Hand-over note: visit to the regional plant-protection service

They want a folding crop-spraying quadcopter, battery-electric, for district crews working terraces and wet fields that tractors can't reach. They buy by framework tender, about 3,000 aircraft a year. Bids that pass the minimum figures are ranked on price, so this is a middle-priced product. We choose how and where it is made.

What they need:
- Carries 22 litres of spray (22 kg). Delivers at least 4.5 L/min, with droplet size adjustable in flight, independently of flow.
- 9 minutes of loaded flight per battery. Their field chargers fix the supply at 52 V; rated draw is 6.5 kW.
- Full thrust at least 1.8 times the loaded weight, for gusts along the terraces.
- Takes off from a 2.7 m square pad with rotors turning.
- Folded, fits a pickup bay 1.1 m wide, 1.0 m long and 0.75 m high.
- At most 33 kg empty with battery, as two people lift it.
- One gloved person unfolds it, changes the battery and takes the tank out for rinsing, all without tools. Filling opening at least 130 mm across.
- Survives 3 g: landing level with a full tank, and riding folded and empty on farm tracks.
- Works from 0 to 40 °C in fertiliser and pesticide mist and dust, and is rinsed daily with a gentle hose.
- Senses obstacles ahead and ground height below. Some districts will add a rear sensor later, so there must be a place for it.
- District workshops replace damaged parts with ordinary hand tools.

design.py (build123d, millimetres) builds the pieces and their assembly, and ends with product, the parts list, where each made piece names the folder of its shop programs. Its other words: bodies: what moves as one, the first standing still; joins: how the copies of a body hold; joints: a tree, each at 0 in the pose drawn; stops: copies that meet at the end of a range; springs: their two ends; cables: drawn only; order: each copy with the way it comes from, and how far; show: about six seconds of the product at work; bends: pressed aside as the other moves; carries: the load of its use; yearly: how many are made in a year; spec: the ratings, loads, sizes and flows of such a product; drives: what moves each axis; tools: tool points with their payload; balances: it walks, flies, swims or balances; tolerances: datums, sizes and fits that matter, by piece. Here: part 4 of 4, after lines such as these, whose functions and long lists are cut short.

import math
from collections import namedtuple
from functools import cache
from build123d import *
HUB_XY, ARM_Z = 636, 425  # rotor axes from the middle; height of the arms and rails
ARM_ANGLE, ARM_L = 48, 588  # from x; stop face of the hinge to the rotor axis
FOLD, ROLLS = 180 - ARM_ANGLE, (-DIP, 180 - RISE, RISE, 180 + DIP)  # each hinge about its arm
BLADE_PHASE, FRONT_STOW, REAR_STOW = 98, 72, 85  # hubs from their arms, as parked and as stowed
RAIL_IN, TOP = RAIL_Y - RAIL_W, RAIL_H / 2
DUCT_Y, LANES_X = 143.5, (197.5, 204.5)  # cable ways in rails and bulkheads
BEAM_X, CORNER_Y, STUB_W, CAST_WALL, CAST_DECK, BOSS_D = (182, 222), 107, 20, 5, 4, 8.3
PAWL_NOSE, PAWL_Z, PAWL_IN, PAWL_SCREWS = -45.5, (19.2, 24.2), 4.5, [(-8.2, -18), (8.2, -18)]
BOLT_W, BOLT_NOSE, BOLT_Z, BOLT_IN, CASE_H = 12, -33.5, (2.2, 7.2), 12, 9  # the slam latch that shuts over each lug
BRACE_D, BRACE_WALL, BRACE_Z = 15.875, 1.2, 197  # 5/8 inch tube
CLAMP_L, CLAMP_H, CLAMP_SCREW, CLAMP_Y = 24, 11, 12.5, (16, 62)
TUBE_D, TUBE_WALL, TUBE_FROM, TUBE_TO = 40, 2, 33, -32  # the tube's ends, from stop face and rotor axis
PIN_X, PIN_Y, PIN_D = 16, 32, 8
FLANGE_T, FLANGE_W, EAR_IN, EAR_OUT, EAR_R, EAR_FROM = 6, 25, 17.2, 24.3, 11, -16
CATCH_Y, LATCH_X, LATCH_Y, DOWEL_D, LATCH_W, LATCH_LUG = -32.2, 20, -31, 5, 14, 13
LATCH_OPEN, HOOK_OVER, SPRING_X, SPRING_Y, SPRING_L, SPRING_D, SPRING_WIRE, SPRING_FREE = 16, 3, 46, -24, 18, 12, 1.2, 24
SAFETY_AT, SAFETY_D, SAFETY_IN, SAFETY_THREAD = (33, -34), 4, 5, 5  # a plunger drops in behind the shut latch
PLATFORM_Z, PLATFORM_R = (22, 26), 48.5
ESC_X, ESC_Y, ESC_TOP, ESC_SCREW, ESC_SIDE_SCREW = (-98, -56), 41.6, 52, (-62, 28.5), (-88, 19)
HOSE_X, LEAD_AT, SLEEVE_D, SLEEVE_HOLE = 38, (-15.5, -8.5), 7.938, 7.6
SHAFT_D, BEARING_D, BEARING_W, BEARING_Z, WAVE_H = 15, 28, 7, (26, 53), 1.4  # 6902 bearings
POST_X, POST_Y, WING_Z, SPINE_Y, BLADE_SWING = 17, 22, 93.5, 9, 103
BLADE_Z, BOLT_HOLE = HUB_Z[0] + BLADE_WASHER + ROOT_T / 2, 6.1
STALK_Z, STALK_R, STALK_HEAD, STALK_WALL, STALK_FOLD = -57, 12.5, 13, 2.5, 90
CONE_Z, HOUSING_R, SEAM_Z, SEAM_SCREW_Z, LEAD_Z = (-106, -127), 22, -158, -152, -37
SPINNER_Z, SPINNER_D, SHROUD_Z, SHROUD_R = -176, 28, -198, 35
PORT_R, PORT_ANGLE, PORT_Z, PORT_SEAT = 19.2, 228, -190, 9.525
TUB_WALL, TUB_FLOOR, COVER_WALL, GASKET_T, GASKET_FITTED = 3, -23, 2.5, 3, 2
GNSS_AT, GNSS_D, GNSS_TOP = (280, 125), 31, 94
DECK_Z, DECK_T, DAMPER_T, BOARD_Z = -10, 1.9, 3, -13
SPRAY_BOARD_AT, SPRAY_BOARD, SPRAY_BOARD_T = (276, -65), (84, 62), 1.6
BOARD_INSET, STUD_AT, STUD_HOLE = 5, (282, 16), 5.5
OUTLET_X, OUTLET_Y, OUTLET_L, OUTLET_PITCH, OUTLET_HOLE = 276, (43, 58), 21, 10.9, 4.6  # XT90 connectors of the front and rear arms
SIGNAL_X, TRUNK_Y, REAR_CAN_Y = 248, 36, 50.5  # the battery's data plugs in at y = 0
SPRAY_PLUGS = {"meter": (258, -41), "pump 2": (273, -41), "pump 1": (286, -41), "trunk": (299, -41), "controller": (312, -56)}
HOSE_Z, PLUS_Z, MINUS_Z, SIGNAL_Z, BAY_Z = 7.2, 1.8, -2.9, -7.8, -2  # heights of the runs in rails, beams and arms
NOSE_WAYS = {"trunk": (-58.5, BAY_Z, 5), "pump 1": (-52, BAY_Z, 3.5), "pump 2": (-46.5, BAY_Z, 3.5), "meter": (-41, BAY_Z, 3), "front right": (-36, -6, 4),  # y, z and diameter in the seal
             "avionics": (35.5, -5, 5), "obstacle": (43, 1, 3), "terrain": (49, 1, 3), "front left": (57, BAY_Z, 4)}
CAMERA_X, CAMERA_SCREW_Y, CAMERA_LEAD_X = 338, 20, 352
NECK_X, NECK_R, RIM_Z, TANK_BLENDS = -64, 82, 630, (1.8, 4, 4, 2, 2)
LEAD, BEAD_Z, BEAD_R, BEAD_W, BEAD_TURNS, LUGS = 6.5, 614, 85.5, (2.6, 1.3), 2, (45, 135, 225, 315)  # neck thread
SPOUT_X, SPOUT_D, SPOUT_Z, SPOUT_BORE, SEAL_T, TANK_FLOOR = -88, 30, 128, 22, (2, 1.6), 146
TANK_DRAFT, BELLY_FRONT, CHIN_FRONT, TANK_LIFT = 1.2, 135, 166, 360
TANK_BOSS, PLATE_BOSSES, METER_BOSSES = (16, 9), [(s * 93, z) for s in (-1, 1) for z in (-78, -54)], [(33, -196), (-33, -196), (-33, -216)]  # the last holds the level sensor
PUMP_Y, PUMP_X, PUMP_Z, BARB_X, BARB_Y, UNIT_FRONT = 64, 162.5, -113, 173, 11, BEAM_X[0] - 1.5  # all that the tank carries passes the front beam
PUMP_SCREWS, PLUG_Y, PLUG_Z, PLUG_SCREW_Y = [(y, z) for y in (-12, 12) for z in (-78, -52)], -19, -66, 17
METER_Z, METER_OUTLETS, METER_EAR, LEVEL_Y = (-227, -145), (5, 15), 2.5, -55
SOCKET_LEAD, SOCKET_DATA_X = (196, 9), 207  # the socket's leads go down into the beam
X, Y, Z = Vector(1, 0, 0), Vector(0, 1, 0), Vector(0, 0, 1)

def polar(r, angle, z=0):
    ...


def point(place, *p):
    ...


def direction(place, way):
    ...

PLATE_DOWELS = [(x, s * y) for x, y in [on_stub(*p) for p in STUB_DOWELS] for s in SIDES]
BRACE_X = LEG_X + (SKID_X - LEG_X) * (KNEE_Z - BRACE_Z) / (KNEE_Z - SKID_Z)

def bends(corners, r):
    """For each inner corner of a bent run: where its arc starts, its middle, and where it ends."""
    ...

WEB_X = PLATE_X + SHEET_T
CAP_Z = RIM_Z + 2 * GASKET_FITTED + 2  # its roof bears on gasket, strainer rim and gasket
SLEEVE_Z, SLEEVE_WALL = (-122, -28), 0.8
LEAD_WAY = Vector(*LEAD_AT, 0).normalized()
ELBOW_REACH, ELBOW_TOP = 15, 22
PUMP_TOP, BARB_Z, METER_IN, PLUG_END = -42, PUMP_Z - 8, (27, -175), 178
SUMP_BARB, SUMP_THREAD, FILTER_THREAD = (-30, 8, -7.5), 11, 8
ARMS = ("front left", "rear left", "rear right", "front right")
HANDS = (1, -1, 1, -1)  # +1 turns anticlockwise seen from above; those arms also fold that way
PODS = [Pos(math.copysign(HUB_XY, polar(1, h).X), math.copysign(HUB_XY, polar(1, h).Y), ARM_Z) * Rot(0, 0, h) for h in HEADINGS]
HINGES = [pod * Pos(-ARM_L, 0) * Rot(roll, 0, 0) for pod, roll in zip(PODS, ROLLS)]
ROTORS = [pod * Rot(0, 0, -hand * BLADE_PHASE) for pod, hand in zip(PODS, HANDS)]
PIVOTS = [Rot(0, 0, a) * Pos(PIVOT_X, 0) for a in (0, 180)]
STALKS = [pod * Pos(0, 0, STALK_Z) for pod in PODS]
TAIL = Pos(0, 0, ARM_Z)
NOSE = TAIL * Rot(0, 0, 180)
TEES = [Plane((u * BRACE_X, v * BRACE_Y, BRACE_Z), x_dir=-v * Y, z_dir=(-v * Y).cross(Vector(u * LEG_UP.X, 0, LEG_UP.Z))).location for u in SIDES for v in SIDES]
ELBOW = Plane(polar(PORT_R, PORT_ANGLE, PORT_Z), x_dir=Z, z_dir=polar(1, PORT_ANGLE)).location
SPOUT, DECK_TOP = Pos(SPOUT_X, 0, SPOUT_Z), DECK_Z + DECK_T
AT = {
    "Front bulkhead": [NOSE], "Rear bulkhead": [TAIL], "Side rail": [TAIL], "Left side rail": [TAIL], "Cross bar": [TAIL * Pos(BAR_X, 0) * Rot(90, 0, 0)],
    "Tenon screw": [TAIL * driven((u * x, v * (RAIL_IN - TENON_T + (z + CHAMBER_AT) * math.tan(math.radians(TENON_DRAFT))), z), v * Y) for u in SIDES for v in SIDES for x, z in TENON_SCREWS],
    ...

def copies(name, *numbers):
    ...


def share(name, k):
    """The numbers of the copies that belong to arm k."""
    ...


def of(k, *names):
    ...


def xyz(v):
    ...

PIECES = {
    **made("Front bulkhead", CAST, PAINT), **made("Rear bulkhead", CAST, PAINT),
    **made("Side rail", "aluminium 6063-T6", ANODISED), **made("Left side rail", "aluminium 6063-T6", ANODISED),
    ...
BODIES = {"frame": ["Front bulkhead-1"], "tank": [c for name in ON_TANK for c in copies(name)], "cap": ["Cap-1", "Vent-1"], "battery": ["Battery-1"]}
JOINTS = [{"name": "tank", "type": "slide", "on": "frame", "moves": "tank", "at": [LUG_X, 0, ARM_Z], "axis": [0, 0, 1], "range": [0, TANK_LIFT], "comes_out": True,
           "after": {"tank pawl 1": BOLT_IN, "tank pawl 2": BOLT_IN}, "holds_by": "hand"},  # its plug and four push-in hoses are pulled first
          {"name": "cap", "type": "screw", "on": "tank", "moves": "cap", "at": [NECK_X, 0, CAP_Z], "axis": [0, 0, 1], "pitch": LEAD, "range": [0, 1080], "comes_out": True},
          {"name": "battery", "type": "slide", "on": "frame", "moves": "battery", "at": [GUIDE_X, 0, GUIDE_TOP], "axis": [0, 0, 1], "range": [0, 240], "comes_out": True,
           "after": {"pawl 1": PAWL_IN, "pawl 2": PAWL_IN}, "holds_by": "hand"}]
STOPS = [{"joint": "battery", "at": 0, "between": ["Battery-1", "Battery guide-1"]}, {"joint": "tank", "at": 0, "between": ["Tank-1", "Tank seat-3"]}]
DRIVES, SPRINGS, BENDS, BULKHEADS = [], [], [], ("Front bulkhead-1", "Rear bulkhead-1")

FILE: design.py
JOINS = [*[[c, into, "snap"] for c, into in zip(copies("Vent"), ("Cap-1", "Nose tub-1", "Tail tub-1"))], ["Gasket-1", "Tank-1", "rests"],
         *[[c, "Strainer-1", "press"] for c in copies("Gasket")],  # stretched over collar and bead
         ["Nose seal-1", "Nose tub-1", "glue"], ["Canopy gasket-1", "Nose tub-1", "glue"],  # self-adhesive sponge
         ["Tail seal-1", "Tail tub-1", "glue"], ["Tail gasket-1", "Tail tub-1", "glue"],
         *[[rail, end, "glue"] for rail in ("Side rail-1", "Left side rail-1") for end in (*BULKHEADS, *copies("Frame plate"))],  # structural epoxy in every screwed joint of the frame
         *[[c, end, "glue"] for c, end in zip(copies("Frame plate"), BULKHEADS)], *[[c, BULKHEADS[n // len(PLATE_DOWELS)], "press"] for n, c in enumerate(copies("Plate dowel"))],
         *[[c, "Tank-1", "weld"] for c in copies("Tank boss") + copies("Sump spigot")], *[[c, "Frame plate-1", "snap"] for c in copies("Hose grommet")],
         ["Damping pad-1", "Deck-1", "glue"], ["Flight controller-1", "Damping pad-1", "glue"],  # double-sided tape
         *[[c, "Deck-1", "glue"] for c in ("Power module-1", "CAN hub-1", "Radio-1")], *[[c, "Canopy-1", "glue"] for c in copies("Satellite antenna")],  # foam tape
         *[[c, "Power board-1", "solder"] for c in copies("Arm outlet") + copies("Signal outlet") + copies("Battery terminal")],
         *[[f"Foot-{n}", f"Skid-{(n + 1) // 2}", "press"] for n in range(1, 5)],  # stretched over the tube
         *[[c, clip, "glue"] for c, clip in zip(copies("Clip liner"), copies("Upper clip") + copies("Lower clip"))],
         *[[c, "Tank-1", "clamp"] for c in copies("Neck band")], *[[f"Tube clamp-{n}", f"Brace-{1 + (n > 8)}", "clamp"] for n in range(1, 13)],
         *[[f"Tee front-{n}", held, "clamp"] for n in range(1, 5) for held in (f"Skid-{1 + n % 2}", f"Brace-{(n + 1) // 2}")]]


def hinge(name, on, place, at, axis, **more):
    return {"name": name, "type": "hinge", "on": on, "moves": name, "at": xyz(point(place, *at)), "axis": xyz(direction(place, axis)), **more}


def sprung_bolt(name, on, pawl, case, n, at, axis, travel):
    place, BODIES[name] = AT[pawl][n - 1], copies(pawl, n)
    JOINTS.append({**hinge(name, on, place, at, axis), "type": "slide", "range": [0, travel], "holds_by": copies(pawl, n) + copies(case, n)})


for n in (1, 2):
    sprung_bolt(f"pawl {n}", "frame", "Battery pawl", "Battery latch", n, (0, -25, sum(PAWL_Z) / 2), Y, PAWL_IN)
    sprung_bolt(f"tank pawl {n}", "frame", "Tank pawl", "Tank latch", n, (0, -7, sum(BOLT_Z) / 2), Y, BOLT_IN)
for n, place in enumerate(AT["Pump rotor"], 1):
    BODIES[f"pump {n}"] = [f"Pump rotor-{n}"]
    JOINTS.append(hinge(f"pump {n}", "tank", place, (0, 0, 0), Z))
    DRIVES.append({"joint": f"pump {n}", "by": [f"Pump-{n}", f"Pump rotor-{n}"], "rated": 0.12, "peak": 0.25, "speed": 18000, "brake": False})


def stowed(k):
    """Before an arm folds: safety pin drawn, latch open, blades side by side, a rear pair and a front stalk laid along the arm. The front blades turn in last."""
    name, hand = ARMS[k], HANDS[k]
    return {f"{name} rotor": hand * (BLADE_PHASE - REAR_STOW * name.startswith("rear")), f"{name} blade 1": -hand * 90, f"{name} blade 2": hand * 90,
            f"{name} safety": SAFETY_IN, f"{name} latch": LATCH_OPEN, **({f"{name} stalk": 80} if name.startswith("front") else {})}


for k, name in enumerate(ARMS):
    arm, latch, rotor, stalk, spinner = (f"{name} {part}" for part in ("arm", "latch", "rotor", "stalk", "atomiser"))
    n, front, blades = k + 1, name.startswith("front"), of(k, "Blade CCW" if HANDS[k] > 0 else "Blade CW")
    fork, clip = "Front bulkhead-1" if front else "Rear bulkhead-1", f"Clip liner-{1 + k // 2 + 2 * front}"
    BODIES[arm] = of(k, "Arm socket", "Stop ring", "Arm tube", "Bush", "Latch pin", "Latch spring", "Safety catch", "Sleeve screw", "Locating screw", "Motor mount", "Mount cap", "Grommet",
                     "Saddle screw", "Pod screw", "Pod guard", "Guard screw", "Speed controller", "Controller screw", "Motor base", "Motor screw", "Stator", "Bearing outer ring", "Wave washer",
                     "Stalk cheek", "Cheek screw", "Hose sleeve", "Stalk bolt", "Wing knob")
    BODIES[latch] = of(k, "Latch")
    BODIES[rotor] = of(k, "Bell", "Magnet ring", "Motor shaft", "Bearing inner ring", "Bearing spacer", "Shaft washer", "Shaft screw",
                       "Hub", "Hub bridge", "Hub screw", "Blade bolt", "Blade sleeve", "Blade washer", "Blade spring")
    BODIES[stalk] = of(k, "Stalk", "Atomiser body", "Atomiser motor", "Shroud", "Seam screw", "Spinner screw", "Shroud screw", "Nozzle elbow")
    BODIES[spinner] = of(k, "Atomiser shaft", "Spray disc", "Disc nut")
    first = {} if front else {**stowed(k ^ 1), f"{ARMS[k ^ 1]} arm": FOLD}
    JOINTS += [hinge(arm, "frame", HINGES[k], (PIN_X, PIN_Y, 0), Z, range=[0, FOLD], after={**first, **stowed(k)},
                     holds_by=[f"Latch-{n}", f"Catch pin-{n}"]),  # the latch holds it open, and the lips of its clip hold it folded
               hinge(latch, arm, HINGES[k], (LATCH_X, LATCH_Y, 0), Z, range=[0, LATCH_OPEN], after={f"{name} safety": SAFETY_IN}), hinge(rotor, arm, PODS[k], (0, 0, BEARING_Z[1]), Z),
               hinge(stalk, arm, STALKS[k], (0, 0, 0), Y, range=[0, STALK_FOLD], holds_by=[f"Stalk cheek-{2 * n}", f"Stalk-{n}"]),
               hinge(spinner, stalk, STALKS[k], (0, 0, SPINNER_Z), Z)]
    sprung_bolt(f"{name} safety", arm, "Safety pin", "Safety catch", n, (0, 0, 0), Z, SAFETY_IN)
    STOPS += [{"joint": arm, "at": 0, "between": [f"Stop ring-{n}", fork]}, {"joint": arm, "at": FOLD, "between": [f"Arm tube-{n}", clip]},
              *[{"joint": latch, "at": at, "between": [f"Latch-{n}", f"Arm socket-{n}"]} for at in (0, LATCH_OPEN)],
              {"joint": stalk, "at": 0, "between": [f"Stalk-{n}", f"Stalk cheek-{2 * n}"]}]
    for i, copy in enumerate(blades):
        BODIES[f"{name} blade {i + 1}"] = [copy]
        JOINTS.append(hinge(f"{name} blade {i + 1}", rotor, ROTORS[k] * PIVOTS[i], (0, 0, BLADE_Z), Z, range=[-BLADE_SWING, BLADE_SWING], holds_by=[f"Blade washer-{4 * k + 2 * i + 1}", copy]))
    DRIVES += [{"joint": rotor, "by": [f"Stator-{n}", f"Magnet ring-{n}"], "rated": 7, "peak": 13, "speed": 18000, "brake": False},
               {"joint": spinner, "by": [f"Atomiser motor-{n}", f"Atomiser shaft-{n}"], "rated": 0.035, "peak": 0.06, "speed": 90000, "brake": False}]
    SPRINGS.append({"copy": f"Latch spring-{n}", "from": [arm, xyz(point(HINGES[k], SPRING_X, SPRING_Y, 0))], "to": [latch, xyz(point(HINGES[k], SPRING_X, SPRING_Y - SPRING_L, 0))]})
    BENDS.append([clip, f"Arm tube-{n}"])
    JOINS += [[a, b, how] for a_name, b, how in (
        ("Bush", f"Arm socket-{n}", "press"), ("Latch pin", f"Arm socket-{n}", "press"), ("Catch pin", fork, "press"), ("Arm socket", f"Arm tube-{n}", "clamp"),
        ("Motor mount", f"Arm tube-{n}", "clamp"), ("Stator", f"Motor base-{n}", "glue"), ("Bearing inner ring", f"Motor shaft-{n}", "press"),
        ("Magnet ring", f"Bell-{n}", "glue"), ("Motor shaft", f"Bell-{n}", "press"), ("Stop ring", f"Arm socket-{n}", "glue"),
        ("Hose sleeve", f"Pod guard-{n}", "press"), ("Grommet", f"Mount cap-{n}", "snap")) for a in of(k, a_name)]
    JOINS.append([f"Bearing outer ring-{2 * n - 1}", f"Motor base-{n}", "press"])
    JOINS += [[screw, f"{into}-{n}", "glue"] for kind, into in (("Shaft screw", "Motor shaft"), ("Hub screw", "Bell"), ("Blade bolt", "Hub")) for screw in of(k, kind)]  # threadlocker


# ---- Cables and hoses: corners of each run, bent at three diameters or more
# Each hose has an ear clamp at each barb. Each loom has a braided sleeve, and a stiff spiral wrap through the hinge that pushes it back into the tube
def run(body, place, corners, r):
    corners = [point(place, *c) for c in corners]
    through = [[body, xyz(corners[0]), xyz((corners[1] - corners[0]).normalized())]]
    for (start, _, end), a, b, c in zip(bends(corners, r), corners, corners[1:], corners[2:]):
        through += [[body, xyz(start), xyz((b - a).normalized())], [body, xyz(end), xyz((c - b).normalized())]]
    through.append([body, xyz(corners[-1]), xyz((corners[-1] - corners[-2]).normalized())])
    return [p for p, before in zip(through, [None] + through) if not before or math.dist(p[1], before[1]) > 1]


def cable(d, finish, *runs):
    return {"d": d, "finish": finish, "through": [p for one in runs for p in one]}


def on_arm_line(x=None, y=None):
    slope = math.tan(math.radians(ARM_ANGLE))
    return (x, HUB_XY - (HUB_XY - x) * slope) if y is None else (HUB_XY - (HUB_XY - y) / slope, y)


def to_arm(k, lead_in, z, by_rail):
    """From a bulkhead's middle to the stop face of arm k: along the beam, or along the rail from the other end."""
    u, v = (math.copysign(1, c) for c in tuple(PODS[k].position)[:2])
    way = [(-u * LANES_X[0], DUCT_Y), (u * on_arm_line(y=DUCT_Y)[0], DUCT_Y)] if by_rail else [(u * LANES_X[1], on_arm_line(x=LANES_X[1])[1])]
    end = point(PODS[k], -ARM_L - FLANGE_T, 0, z)
    return [*[(x, v * y, ARM_Z + h) for x, y, h in lead_in], *[(x, v * y, ARM_Z + z) for x, y in way], tuple(end)]


def plug(name, z):
    """From a plug on the spray board straight up."""
    return [(*SPRAY_PLUGS[name], BOARD_Z + SPRAY_BOARD_T), (*SPRAY_PLUGS[name], z)]


def sealed(name, x):
    """A corner in line with a cable's hole in the nose seal."""
    return (x, *NOSE_WAYS[name][:2])


def in_nose(corners):
    """Corners in the nose's frame, seen from the tail's."""
    return [(-x, -y, z) for x, y, z in corners]


def trunk(v):
    """From the power board through a rail into the front beam."""
    return [(x, v * y, SIGNAL_Z) for x, y in ((SIGNAL_X - 6, TRUNK_Y), (LANES_X[0], TRUNK_Y), (LANES_X[0], DUCT_Y), (-LANES_X[0], DUCT_Y), (-LANES_X[0], CORNER_Y))]


def in_pod(k, z, corners, r):
    """Along the tube in waves, which pay out 70 mm as the arm folds, and on through the pod."""
    waves = [(WAVE_FROM + n * WAVE_PITCH, WAVE_Y * (-1) ** n * (0 < n <= WAVES), z) for n in range(WAVES + 2)]
    return run(f"{ARMS[k]} arm", PODS[k], [(TUBE_FROM - ARM_L, 0, z), *waves, *corners], r)


HOSE = "#e4e4e0 rubber"
WAVES, WAVE_FROM, WAVE_PITCH, WAVE_Y = 11, 70 - ARM_L, 39, 15.5
CABLES = []
for k, name in enumerate(ARMS):
    front, outlet = name.startswith("front"), OUTLET_X - OUTLET_L / 2
    y, lane = (OUTLET_Y[0], LANES_X[0]) if front else (OUTLET_Y[1], LANES_X[1])
    for z, side, colour in ((PLUS_Z, 1, "red rubber"), (MINUS_Z, -1, "black rubber")):
        loop = [(-16, 0, z), (-16, side * 37, z), (-62, side * 37, z), (-62, side * 37, PLATFORM_Z[1])]
        CABLES.append(cable(4.5, colour, run("frame", Pos(), to_arm(k, [(outlet, y, z), (lane, y, z)], z, front), 16), in_pod(k, z, loop, 16)))
    start = {"front left": [sealed("front left", 232), sealed("front left", LANES_X[1]), (LANES_X[1], CORNER_Y, SIGNAL_Z)],
             "front right": [(248, -23, -1), (248, -36, -1), sealed("front right", 231), sealed("front right", LANES_X[1]), (LANES_X[1], 60, SIGNAL_Z)]}.get(name)
    start = [(-x, abs(y), z) for x, y, z in start] if front else [(SIGNAL_X - 6, REAR_CAN_Y, SIGNAL_Z), (LANES_X[1], REAR_CAN_Y, SIGNAL_Z)]
    loop = [(-16, 0, SIGNAL_Z), (-16, 37, SIGNAL_Z), (-76, 37, SIGNAL_Z), (-76, 37, PLATFORM_Z[1])]
    CABLES.append(cable(4, "grey rubber", run("frame", Pos(), to_arm(k, start, SIGNAL_Z, False), 12.5), in_pod(k, SIGNAL_Z, loop, 14)))
    port, lane, y = (METER_OUTLETS[0], LANES_X[1], 9.5) if front else (METER_OUTLETS[1], LANES_X[0], 13)
    rise = [(-BARB_X, port, METER_Z[1]), (-BARB_X, port, METER_Z[1] + 22 - 12 * front), (-lane, y, METER_Z[1] + 57 - 12 * front), (-lane, y, HOSE_Z)]
    down = [(HOSE_X, 0, HOSE_Z), (HOSE_X, 0, SLEEVE_Z[0] - 3)]
    r = PORT_R + ELBOW_REACH
    wrap = [polar(41, -6, -94), polar(45, -30, -117), polar(45, -64, -131), polar(42, -99, -141), polar(36, -125, -152), polar(r, PORT_ANGLE, PORT_Z + ELBOW_TOP)]  # long enough for the folded stalk
    CABLES.append(cable(6, "#303030 rubber", run("frame", Pos(), to_arm(k, rise, HOSE_Z, not front), 20), in_pod(k, HOSE_Z, down, 19),
                        [[f"{name} stalk", xyz(point(STALKS[k], *p))] for p in wrap[:-1]], [[f"{name} stalk", xyz(point(STALKS[k], *wrap[-1])), [0, 0, -1]]]))
    lead = [(-76, -37, PLATFORM_Z[1]), (-76, -37, -9), (-22, -37, -9), (*LEAD_AT, -9), (*LEAD_AT, -48)]
    inside = [(*LEAD_AT, -14), (*LEAD_AT, LEAD_Z + 6.3), tuple(LEAD_WAY * 3 + Z * (LEAD_Z - 8.3)), tuple(LEAD_WAY * 3 + Z * (SPINNER_Z + 34))]
    CABLES.append(cable(3, "black rubber", run(f"{name} arm", PODS[k], lead, 10), run(f"{name} stalk", STALKS[k], inside, 10)))
    CABLES += [cable(3.5, "black rubber", run(f"{name} arm", PODS[k], [(ESC_X[1], y, 29), (-44, y, 29)], 0)) for y in (-5, 0, 5)]
for v, colour in ((1, "red rubber"), (-1, "black rubber")):
    (x, y), (my, mz), (bx, by, bz), suction, delivery = SOCKET_LEAD, METER_IN, SUMP_BARB, v * (PUMP_Y + BARB_Y), v * (PUMP_Y - BARB_Y)
    CABLES += [
        cable(7, colour, run("frame", TAIL, [(x, v * y, TOP), (x, v * y, BAY_Z), (238, v * y, BAY_Z), (262, v * STUD_AT[1], BAY_Z), (STUD_AT[0] - 6, v * STUD_AT[1], BAY_Z)], 21.5)),
        cable(10, HOSE, run("tank", Pos(), [(SPOUT_X + bx, v * by, SPOUT_Z + bz), (-142, v * by, SPOUT_Z + bz), (-BARB_X, suction, 165), (-BARB_X, suction, ARM_Z + BARB_Z)], 31)),
        cable(8, HOSE, run("tank", NOSE, [(BARB_X, delivery, BARB_Z), (BARB_X, delivery, mz), (BARB_X, v * my, mz)], 24.5)),
        cable(3.5, "black rubber", run("tank", NOSE, [(WEB_X + 6, PLUG_Y + v * (PLUG_SCREW_Y + 5), PLUG_Z), (WEB_X + 6, v * (PUMP_Y - 17), PLUG_Z)], 0)),
        cable(2, "black rubber", run("frame", NOSE, [(GNSS_AT[0], v * GNSS_AT[1], GNSS_TOP - COVER_WALL - 45), (GNSS_AT[0], v * GNSS_AT[1], 32), (GNSS_AT[0], v * 12, 32), (GNSS_AT[0], v * 12, DECK_TOP + 21)], 8))]
for name, top, x, z in (("pump 1", 32, 198.5, PLUG_Z + 4), ("pump 2", 21, 202.5, PLUG_Z), ("meter", 16, 206.5, PLUG_Z - 4)):
    corners = [*plug(name, top), sealed(name, 234), sealed(name, x), (x, PLUG_Y, BAY_Z), (x, PLUG_Y, z), (PLUG_END, PLUG_Y, z)]
    CABLES.append(cable(NOSE_WAYS[name][2], "black rubber", run("frame", NOSE, corners, 3 * NOSE_WAYS[name][2] + 0.5)))
CABLES += [
    cable(5, "grey rubber", run("frame", TAIL, trunk(1) + in_nose([sealed("trunk", LANES_X[0]), sealed("trunk", 240), *reversed(plug("trunk", 34))]), 15.5)),
    cable(5, "grey rubber", run("frame", TAIL, trunk(-1) + in_nose([sealed("avionics", LANES_X[0]), sealed("avionics", 326), (334, 25, -2)]), 15.5)),
    cable(3, "white rubber", run("frame", TAIL, [(SOCKET_DATA_X, 0, TOP), (SOCKET_DATA_X, 0, BAY_Z), (231, 0, BAY_Z), (SIGNAL_X - 6, 0, -5)], 10)),
    cable(4, "grey rubber", run("frame", NOSE, [(335, 8, DECK_TOP + 16), (335, 8, 30), (316, 80, 30), (316, 80, DECK_TOP + 22)], 12)),
    cable(3, "white rubber", run("frame", NOSE, [(317, 12, -1.6), (305, 12, 0)], 0)),
    cable(3, "white rubber", run("frame", NOSE, [(251, 12, DECK_TOP + 21), (251, 12, 25), (251, 50, 25), (251, 50, DECK_TOP + 14)], 10)),
    cable(3, "white rubber", run("frame", NOSE, [(258, 83, DECK_TOP + 14), (258, 83, 26), (290, 83, 26), (290, 83, DECK_TOP + 22)], 10)),
    cable(3, "white rubber", run("frame", NOSE, [*plug("controller", 26), (292, -12, 26), (292, -12, DECK_TOP + 21)], 10)),
    cable(3, "black rubber", run("frame", NOSE, [(CAMERA_LEAD_X, 0, TUB_FLOOR), (CAMERA_LEAD_X, 0, 24), (312, 43, 24), (312, 43, DECK_TOP + 22)], 10)),
    cable(3, "black rubber", run("tank", NOSE, [(WEB_X + 6, -32, PLUG_Z - 13), (WEB_X + 6, -32, -96), (171, -32, -120), (171, -32, -162), (171, -21.5, -162)], 9.5)),
    cable(2.5, "black rubber", run("tank", NOSE, [(171, LEVEL_Y, METER_BOSSES[2][1] + 10), (171, LEVEL_Y, -184), (171, -23.5, -184)], 9)),
    cable(3, "black rubber", run("frame", NOSE, [sealed("terrain", 232), sealed("terrain", 202), (202, 20, 1), (202, 20, -200), (208, 20, BRACE_Z - CLAMP_H - ARM_Z)], 9.5)),
    cable(3, "black rubber", run("frame", NOSE, [sealed("obstacle", 232), sealed("obstacle", 207), (207, 18, 1), (207, 18, -182), (BRACE_X - 2, 18, -182)], 9.5))]


# ---- Order of assembly
def put(name, numbers=None, way=Z, travel=60, local=True, also=None):
    """One step for each copy; way is the side it comes from, in the copy's own frame unless local is off."""
    return [{"put": copies(name, n) + (copies(also, n) if also else []), "from": xyz(direction(AT[name][n - 1], way) if local else way), "travel": travel}
            for n in numbers or range(1, len(AT[name]) + 1)]


def group(name, steps, way, travel):
    return [{"group": name, "steps": steps}, {"put": [f"@{name}"], "from": xyz(way), "travel": travel}]


def arm_steps(k):
    one = lambda name, way=Z, travel=60, part=slice(None), also=None: put(name, share(name, k)[part], way, travel, also=also)
    first, second, name = slice(0, 1), slice(1, 2), ARMS[k]
    bell = one("Bell") + one("Motor shaft") + one("Magnet ring", -Z)
    motor = (one("Motor base") + one("Bearing outer ring", -Z, 20, first, "Bearing inner ring") + one("Bearing spacer") + one("Wave washer")
             + one("Bearing outer ring", Z, 20, second, "Bearing inner ring") + one("Stator") + group(f"{name} bell", bell, Z, 60) + one("Shaft washer", -Z) + one("Shaft screw"))
    pod = one("Motor mount") + group(f"{name} motor", motor, Z, 30) + one("Motor screw") + one("Speed controller") + one("Controller screw")
    atomiser = (one("Atomiser body") + one("Atomiser motor", Z, 80, also="Atomiser shaft") + one("Spinner screw") + one("Nozzle elbow") + one("Shroud", -Z) + one("Shroud screw")
                + one("Spray disc", -Z) + one("Disc nut"))
    arm = (one("Arm socket") + one("Stop ring", -Z, 20) + one("Bush") + one("Latch spring") + one("Latch", -Y) + one("Latch pin") + one("Safety catch", also="Safety pin")
           + one("Arm tube", X, 70) + one("Locating screw") + one("Sleeve screw")
           + group(f"{name} pod", pod, Z, 40) + one("Mount cap", -Z) + one("Grommet", -Z, 12) + one("Pod screw") + one("Saddle screw") + one("Pod guard", -Z, 80) + one("Guard screw")
           + one("Stalk cheek", Y, part=first) + one("Hose sleeve", -Z) + one("Stalk cheek", Y, part=second) + one("Cheek screw") + one("Stalk", -Z) + one("Stalk bolt")
           + one("Wing knob") + group(f"{name} atomiser", atomiser, -Z, 40) + one("Seam screw"))
    return group(f"{name} arm", arm, direction(HINGES[k], X), 50) + one("Hinge pin", Z, 65) + one("Pin washer") + one("Pin nut") + one("Catch pin", Z, 30)


def propeller_steps(k):
    one = lambda name, part=slice(None): put(name, share(name, k)[part], Z, 40)
    return (one("Hub") + one("Blade sleeve") + one("Blade washer", slice(0, None, 2)) + one("Blade CCW" if HANDS[k] > 0 else "Blade CW") + one("Blade washer", slice(1, None, 2))
            + one("Blade spring") + one("Hub bridge") + one("Hub screw") + one("Blade bolt"))


def skid_steps(n):
    feet = [{"put": [f"Foot-{2 * n - i}"], "along": f"Skid-{n}"} for i in (1, 0)]
    return group(f"skid {n}", put("Skid", [n]) + feet, -Z, 50)


def brace_steps(b):
    """A tee's front half lies inside at one end of a brace and outside at the other."""
    one, other = [2 * b + 1], [2 * b + 2]
    return (put("Tee back", one, -Z, 20) + put("Tee front", other, Z, 20) + put("Brace", [b + 1], direction(TEES[2 * b], Z), 40, False)
            + put("Tee front", one, Z, 20) + put("Tee back", other, -Z, 20) + put("Tee screw", range(8 * b + 1, 8 * b + 9)))


pumps = put("Pump plate") + put("Pump", None, X, also="Pump rotor") + put("Tank plug", None, X) + put("Pump screw")
sump = put("Sump outlet") + put("Sump seal") + put("Sump filter")
tank = (put("Tank") + put("Tank boss") + put("Sump spigot", None, -Z) + group("sump", sump, -Z, 60) + group("pumps", pumps, -X, 60) + put("Boss screw")
        + put("Flow meter", None, X) + put("Level sensor", None, X) + put("Meter screw"))
nose = put("Nose tub") + put("Nose seal", None, -Z) + put("Vent", [2]) + put("Camera", None, -Z) + put("Camera screw")
tail = put("Tail tub") + put("Tail seal", None, -Z) + put("Vent", [3])
power = put("Power board") + put("Arm outlet") + put("Signal outlet") + put("Battery terminal")
ORDER = (put("Rear bulkhead") + put("Side rail", None, Y) + put("Left side rail", None, -Y) + put("Front bulkhead", None, Z) + put("Tenon screw", None, Z, 20)
         + put("Cross bar", None, Z, 50, False) + put("Bar screw") + put("Frame plate", None, -Z, 30) + put("Plate screw", None, Z, 20) + put("Plate dowel", None, -Z, 20)
         + put("Hose grommet", None, -Z, 12) + skid_steps(1) + skid_steps(2) + put("Leg screw", None, Z, 35) + put("Upper clip", None, X) + put("Lower clip", None, X) + put("Clip screw") + put("Clip liner", None, X)
         + put("Tank guide") + put("Guide screw") + put("Tank seat") + put("Tank latch", also="Tank pawl") + put("Battery guide") + put("Seat screw") + put("Corner screw")
         + put("Battery latch", also="Battery pawl") + put("Pawl screw") + put("Battery socket") + put("Socket screw")
         + group("tail", tail, X, 60) + group("nose", nose, -X, 60) + put("Tub screw", None, Z, 20) + group("power board", power, Z, 60) + put("Spray board") + put("Board screw")
         + put("Deck") + put("Deck screw") + put("Damping pad") + put("Flight controller") + put("Power module") + put("CAN hub") + put("Radio")
         + put("Canopy gasket") + put("Tail gasket") + brace_steps(0) + brace_steps(1)
         + [{"group": "tank", "steps": tank}, {"put": ["@tank"], "from": [0, 0, 1], "travel": TANK_LIFT, "aside": {"Tank pawl-1": [0, -BOLT_IN, 0], "Tank pawl-2": [0, BOLT_IN, 0]}}]
         + put("Tube clamp", None, Y, 20) + put("Terrain radar", None, -Z) + put("Spare bracket", None, -Z) + put("Clamp screw", range(5, 13), Z, 32) + put("Bracket nut", None, Z, 20)
         + put("Obstacle radar", None, X) + put("Clamp screw", range(1, 5), Z, 32)
         + [step for k in range(4) for step in arm_steps(k)]
         + group("canopy", put("Canopy") + put("Satellite antenna", None, -Z, 80), Z, 110) + put("Tail cover") + put("Cover screw", None, Z, 140)
         + put("Neck band", None, Y) + put("Band screw", None, Z, 20) + group("strainer", put("Strainer") + put("Gasket", [1], -Z, 70) + put("Gasket", [2]), Z, 70)
         + [{**put("Cap", None, Z, 24)[0], "lead": LEAD, "at": [NECK_X, 0, CAP_Z]}] + put("Vent", [1])
         + [step for k in range(4) for step in propeller_steps(k)]
         + [{"put": ["Battery-1"], "from": [0, 0, 1], "travel": 240, "aside": {"Battery pawl-1": [0, -PAWL_IN, 0], "Battery pawl-2": [0, PAWL_IN, 0]}}])

TURNS = 6 * 360
SHOW = [{"move": {**{f"{name} rotor": HANDS[k] * TURNS + stowed(k)[f"{name} rotor"] for k, name in enumerate(ARMS)}, **{f"{name} atomiser": 2 * TURNS for name in ARMS},
                  "pump 1": TURNS, "pump 2": TURNS}, "seconds": 3, "steady": True},
        {"move": {joint: to for k in range(4) for joint, to in stowed(k).items() if not joint.endswith(("rotor", "latch"))}, "seconds": 0.8},
        {"move": {f"{name} latch": LATCH_OPEN for name in ARMS}, "seconds": 0.2},
        {"move": {f"{name} arm": FOLD for name in ARMS if name.startswith("front")}, "seconds": 1},
        {"move": {f"{name} arm": FOLD for name in ARMS if name.startswith("rear")}, "seconds": 1},
        {"move": {f"{name} rotor": hand * (TURNS + BLADE_PHASE - FRONT_STOW) for name, hand in zip(ARMS, HANDS) if name.startswith("front")}, "seconds": 0.5}]

product = {
    "name": "Folding crop-spraying quadcopter, 22 litres", "yearly": 3000, "pieces": PIECES, "bodies": BODIES, "joins": JOINS, "joints": JOINTS, "stops": STOPS,
    "springs": SPRINGS, "bends": BENDS, "drives": DRIVES, "balances": True, "order": ORDER, "show": SHOW,
    "tools": [{"on": "Tank-1", "at": [NECK_X, 0, 400], "payload_kg": 22}],
    "carries": [{"on": ["Tank-1"], "newtons": 216}],
    # The dowels' holes are reamed through plate and bulkhead at once, with the frame screwed together in its jig; the dowels go in after that.
    "tolerances": {"together": [["Frame plate", "Front bulkhead"], ["Frame plate", "Rear bulkhead"]]},
    # Rails. 52 V from the battery, 125 A in hover and 370 A for seconds, through its socket and two 6 AWG leads to the power board.
    # 52 V, 30 A in hover and 90 A for seconds, from each arm outlet through two 10 AWG wires to a speed controller, and by three phase leads to its stator.
    # 52 V, 1.5 A, from each speed controller's fused auxiliary outlet, by the lead down the stalk, to the atomiser's own driver.
    # 52 V, 1.5 A, fused at 4 A on the power board, by the left trunk straight to the power module. The flight CAN runs with it, and bears the battery's data.
    # 52 V, 2 A and 4 A for seconds, fused at 5 A, by the right trunk to the spray board: each pump 0.9 A and 1.9 A at peak on 2.5 A, logic on 1 A.
    # 12 V 5 A and 5 V 3 A from the power module: flight controller, CAN hub, radio with fan, camera, radars. The controller's RTK receiver feeds the antennas by their coax.
    # Pumps, flow meter and level sensor are fed through the tank plug. The spray board has the flight controller's second CAN port to itself.
    # CAN reaches each speed controller by its signal cable, and the controller passes the speed on to its atomiser.
    # No brakes, encoders or stop button: the motors stop when disarmed or without signal, and pulling the battery isolates all.
    # Nose and tail are sealed by sponge gaskets and breathe through a valve in each floor; no hose enters them. Both boards are varnished too.
    "cables": CABLES,
    "spec": {"grams": 29200,
             "volts": 52, "watts": 6500, "run_hours": 0.15,
             "loads": [{"on": "Hub-1", "newtons": 265, "way": [0, 0, 1]}],
             "flows": [{"of": "water", "bar": 0.05, "in": [NECK_X, 0, 500], "out": xyz(point(SPOUT, SUMP_BARB[0] + 2, *SUMP_BARB[1:])), "bore": 4},
                       {"of": "water", "bar": 0.5, "in": xyz(point(STALKS[0] * ELBOW, ELBOW_TOP - 2, 0, ELBOW_REACH)), "out": xyz(point(STALKS[0], 9, 0, SHROUD_Z)), "bore": 2.5}]},
}
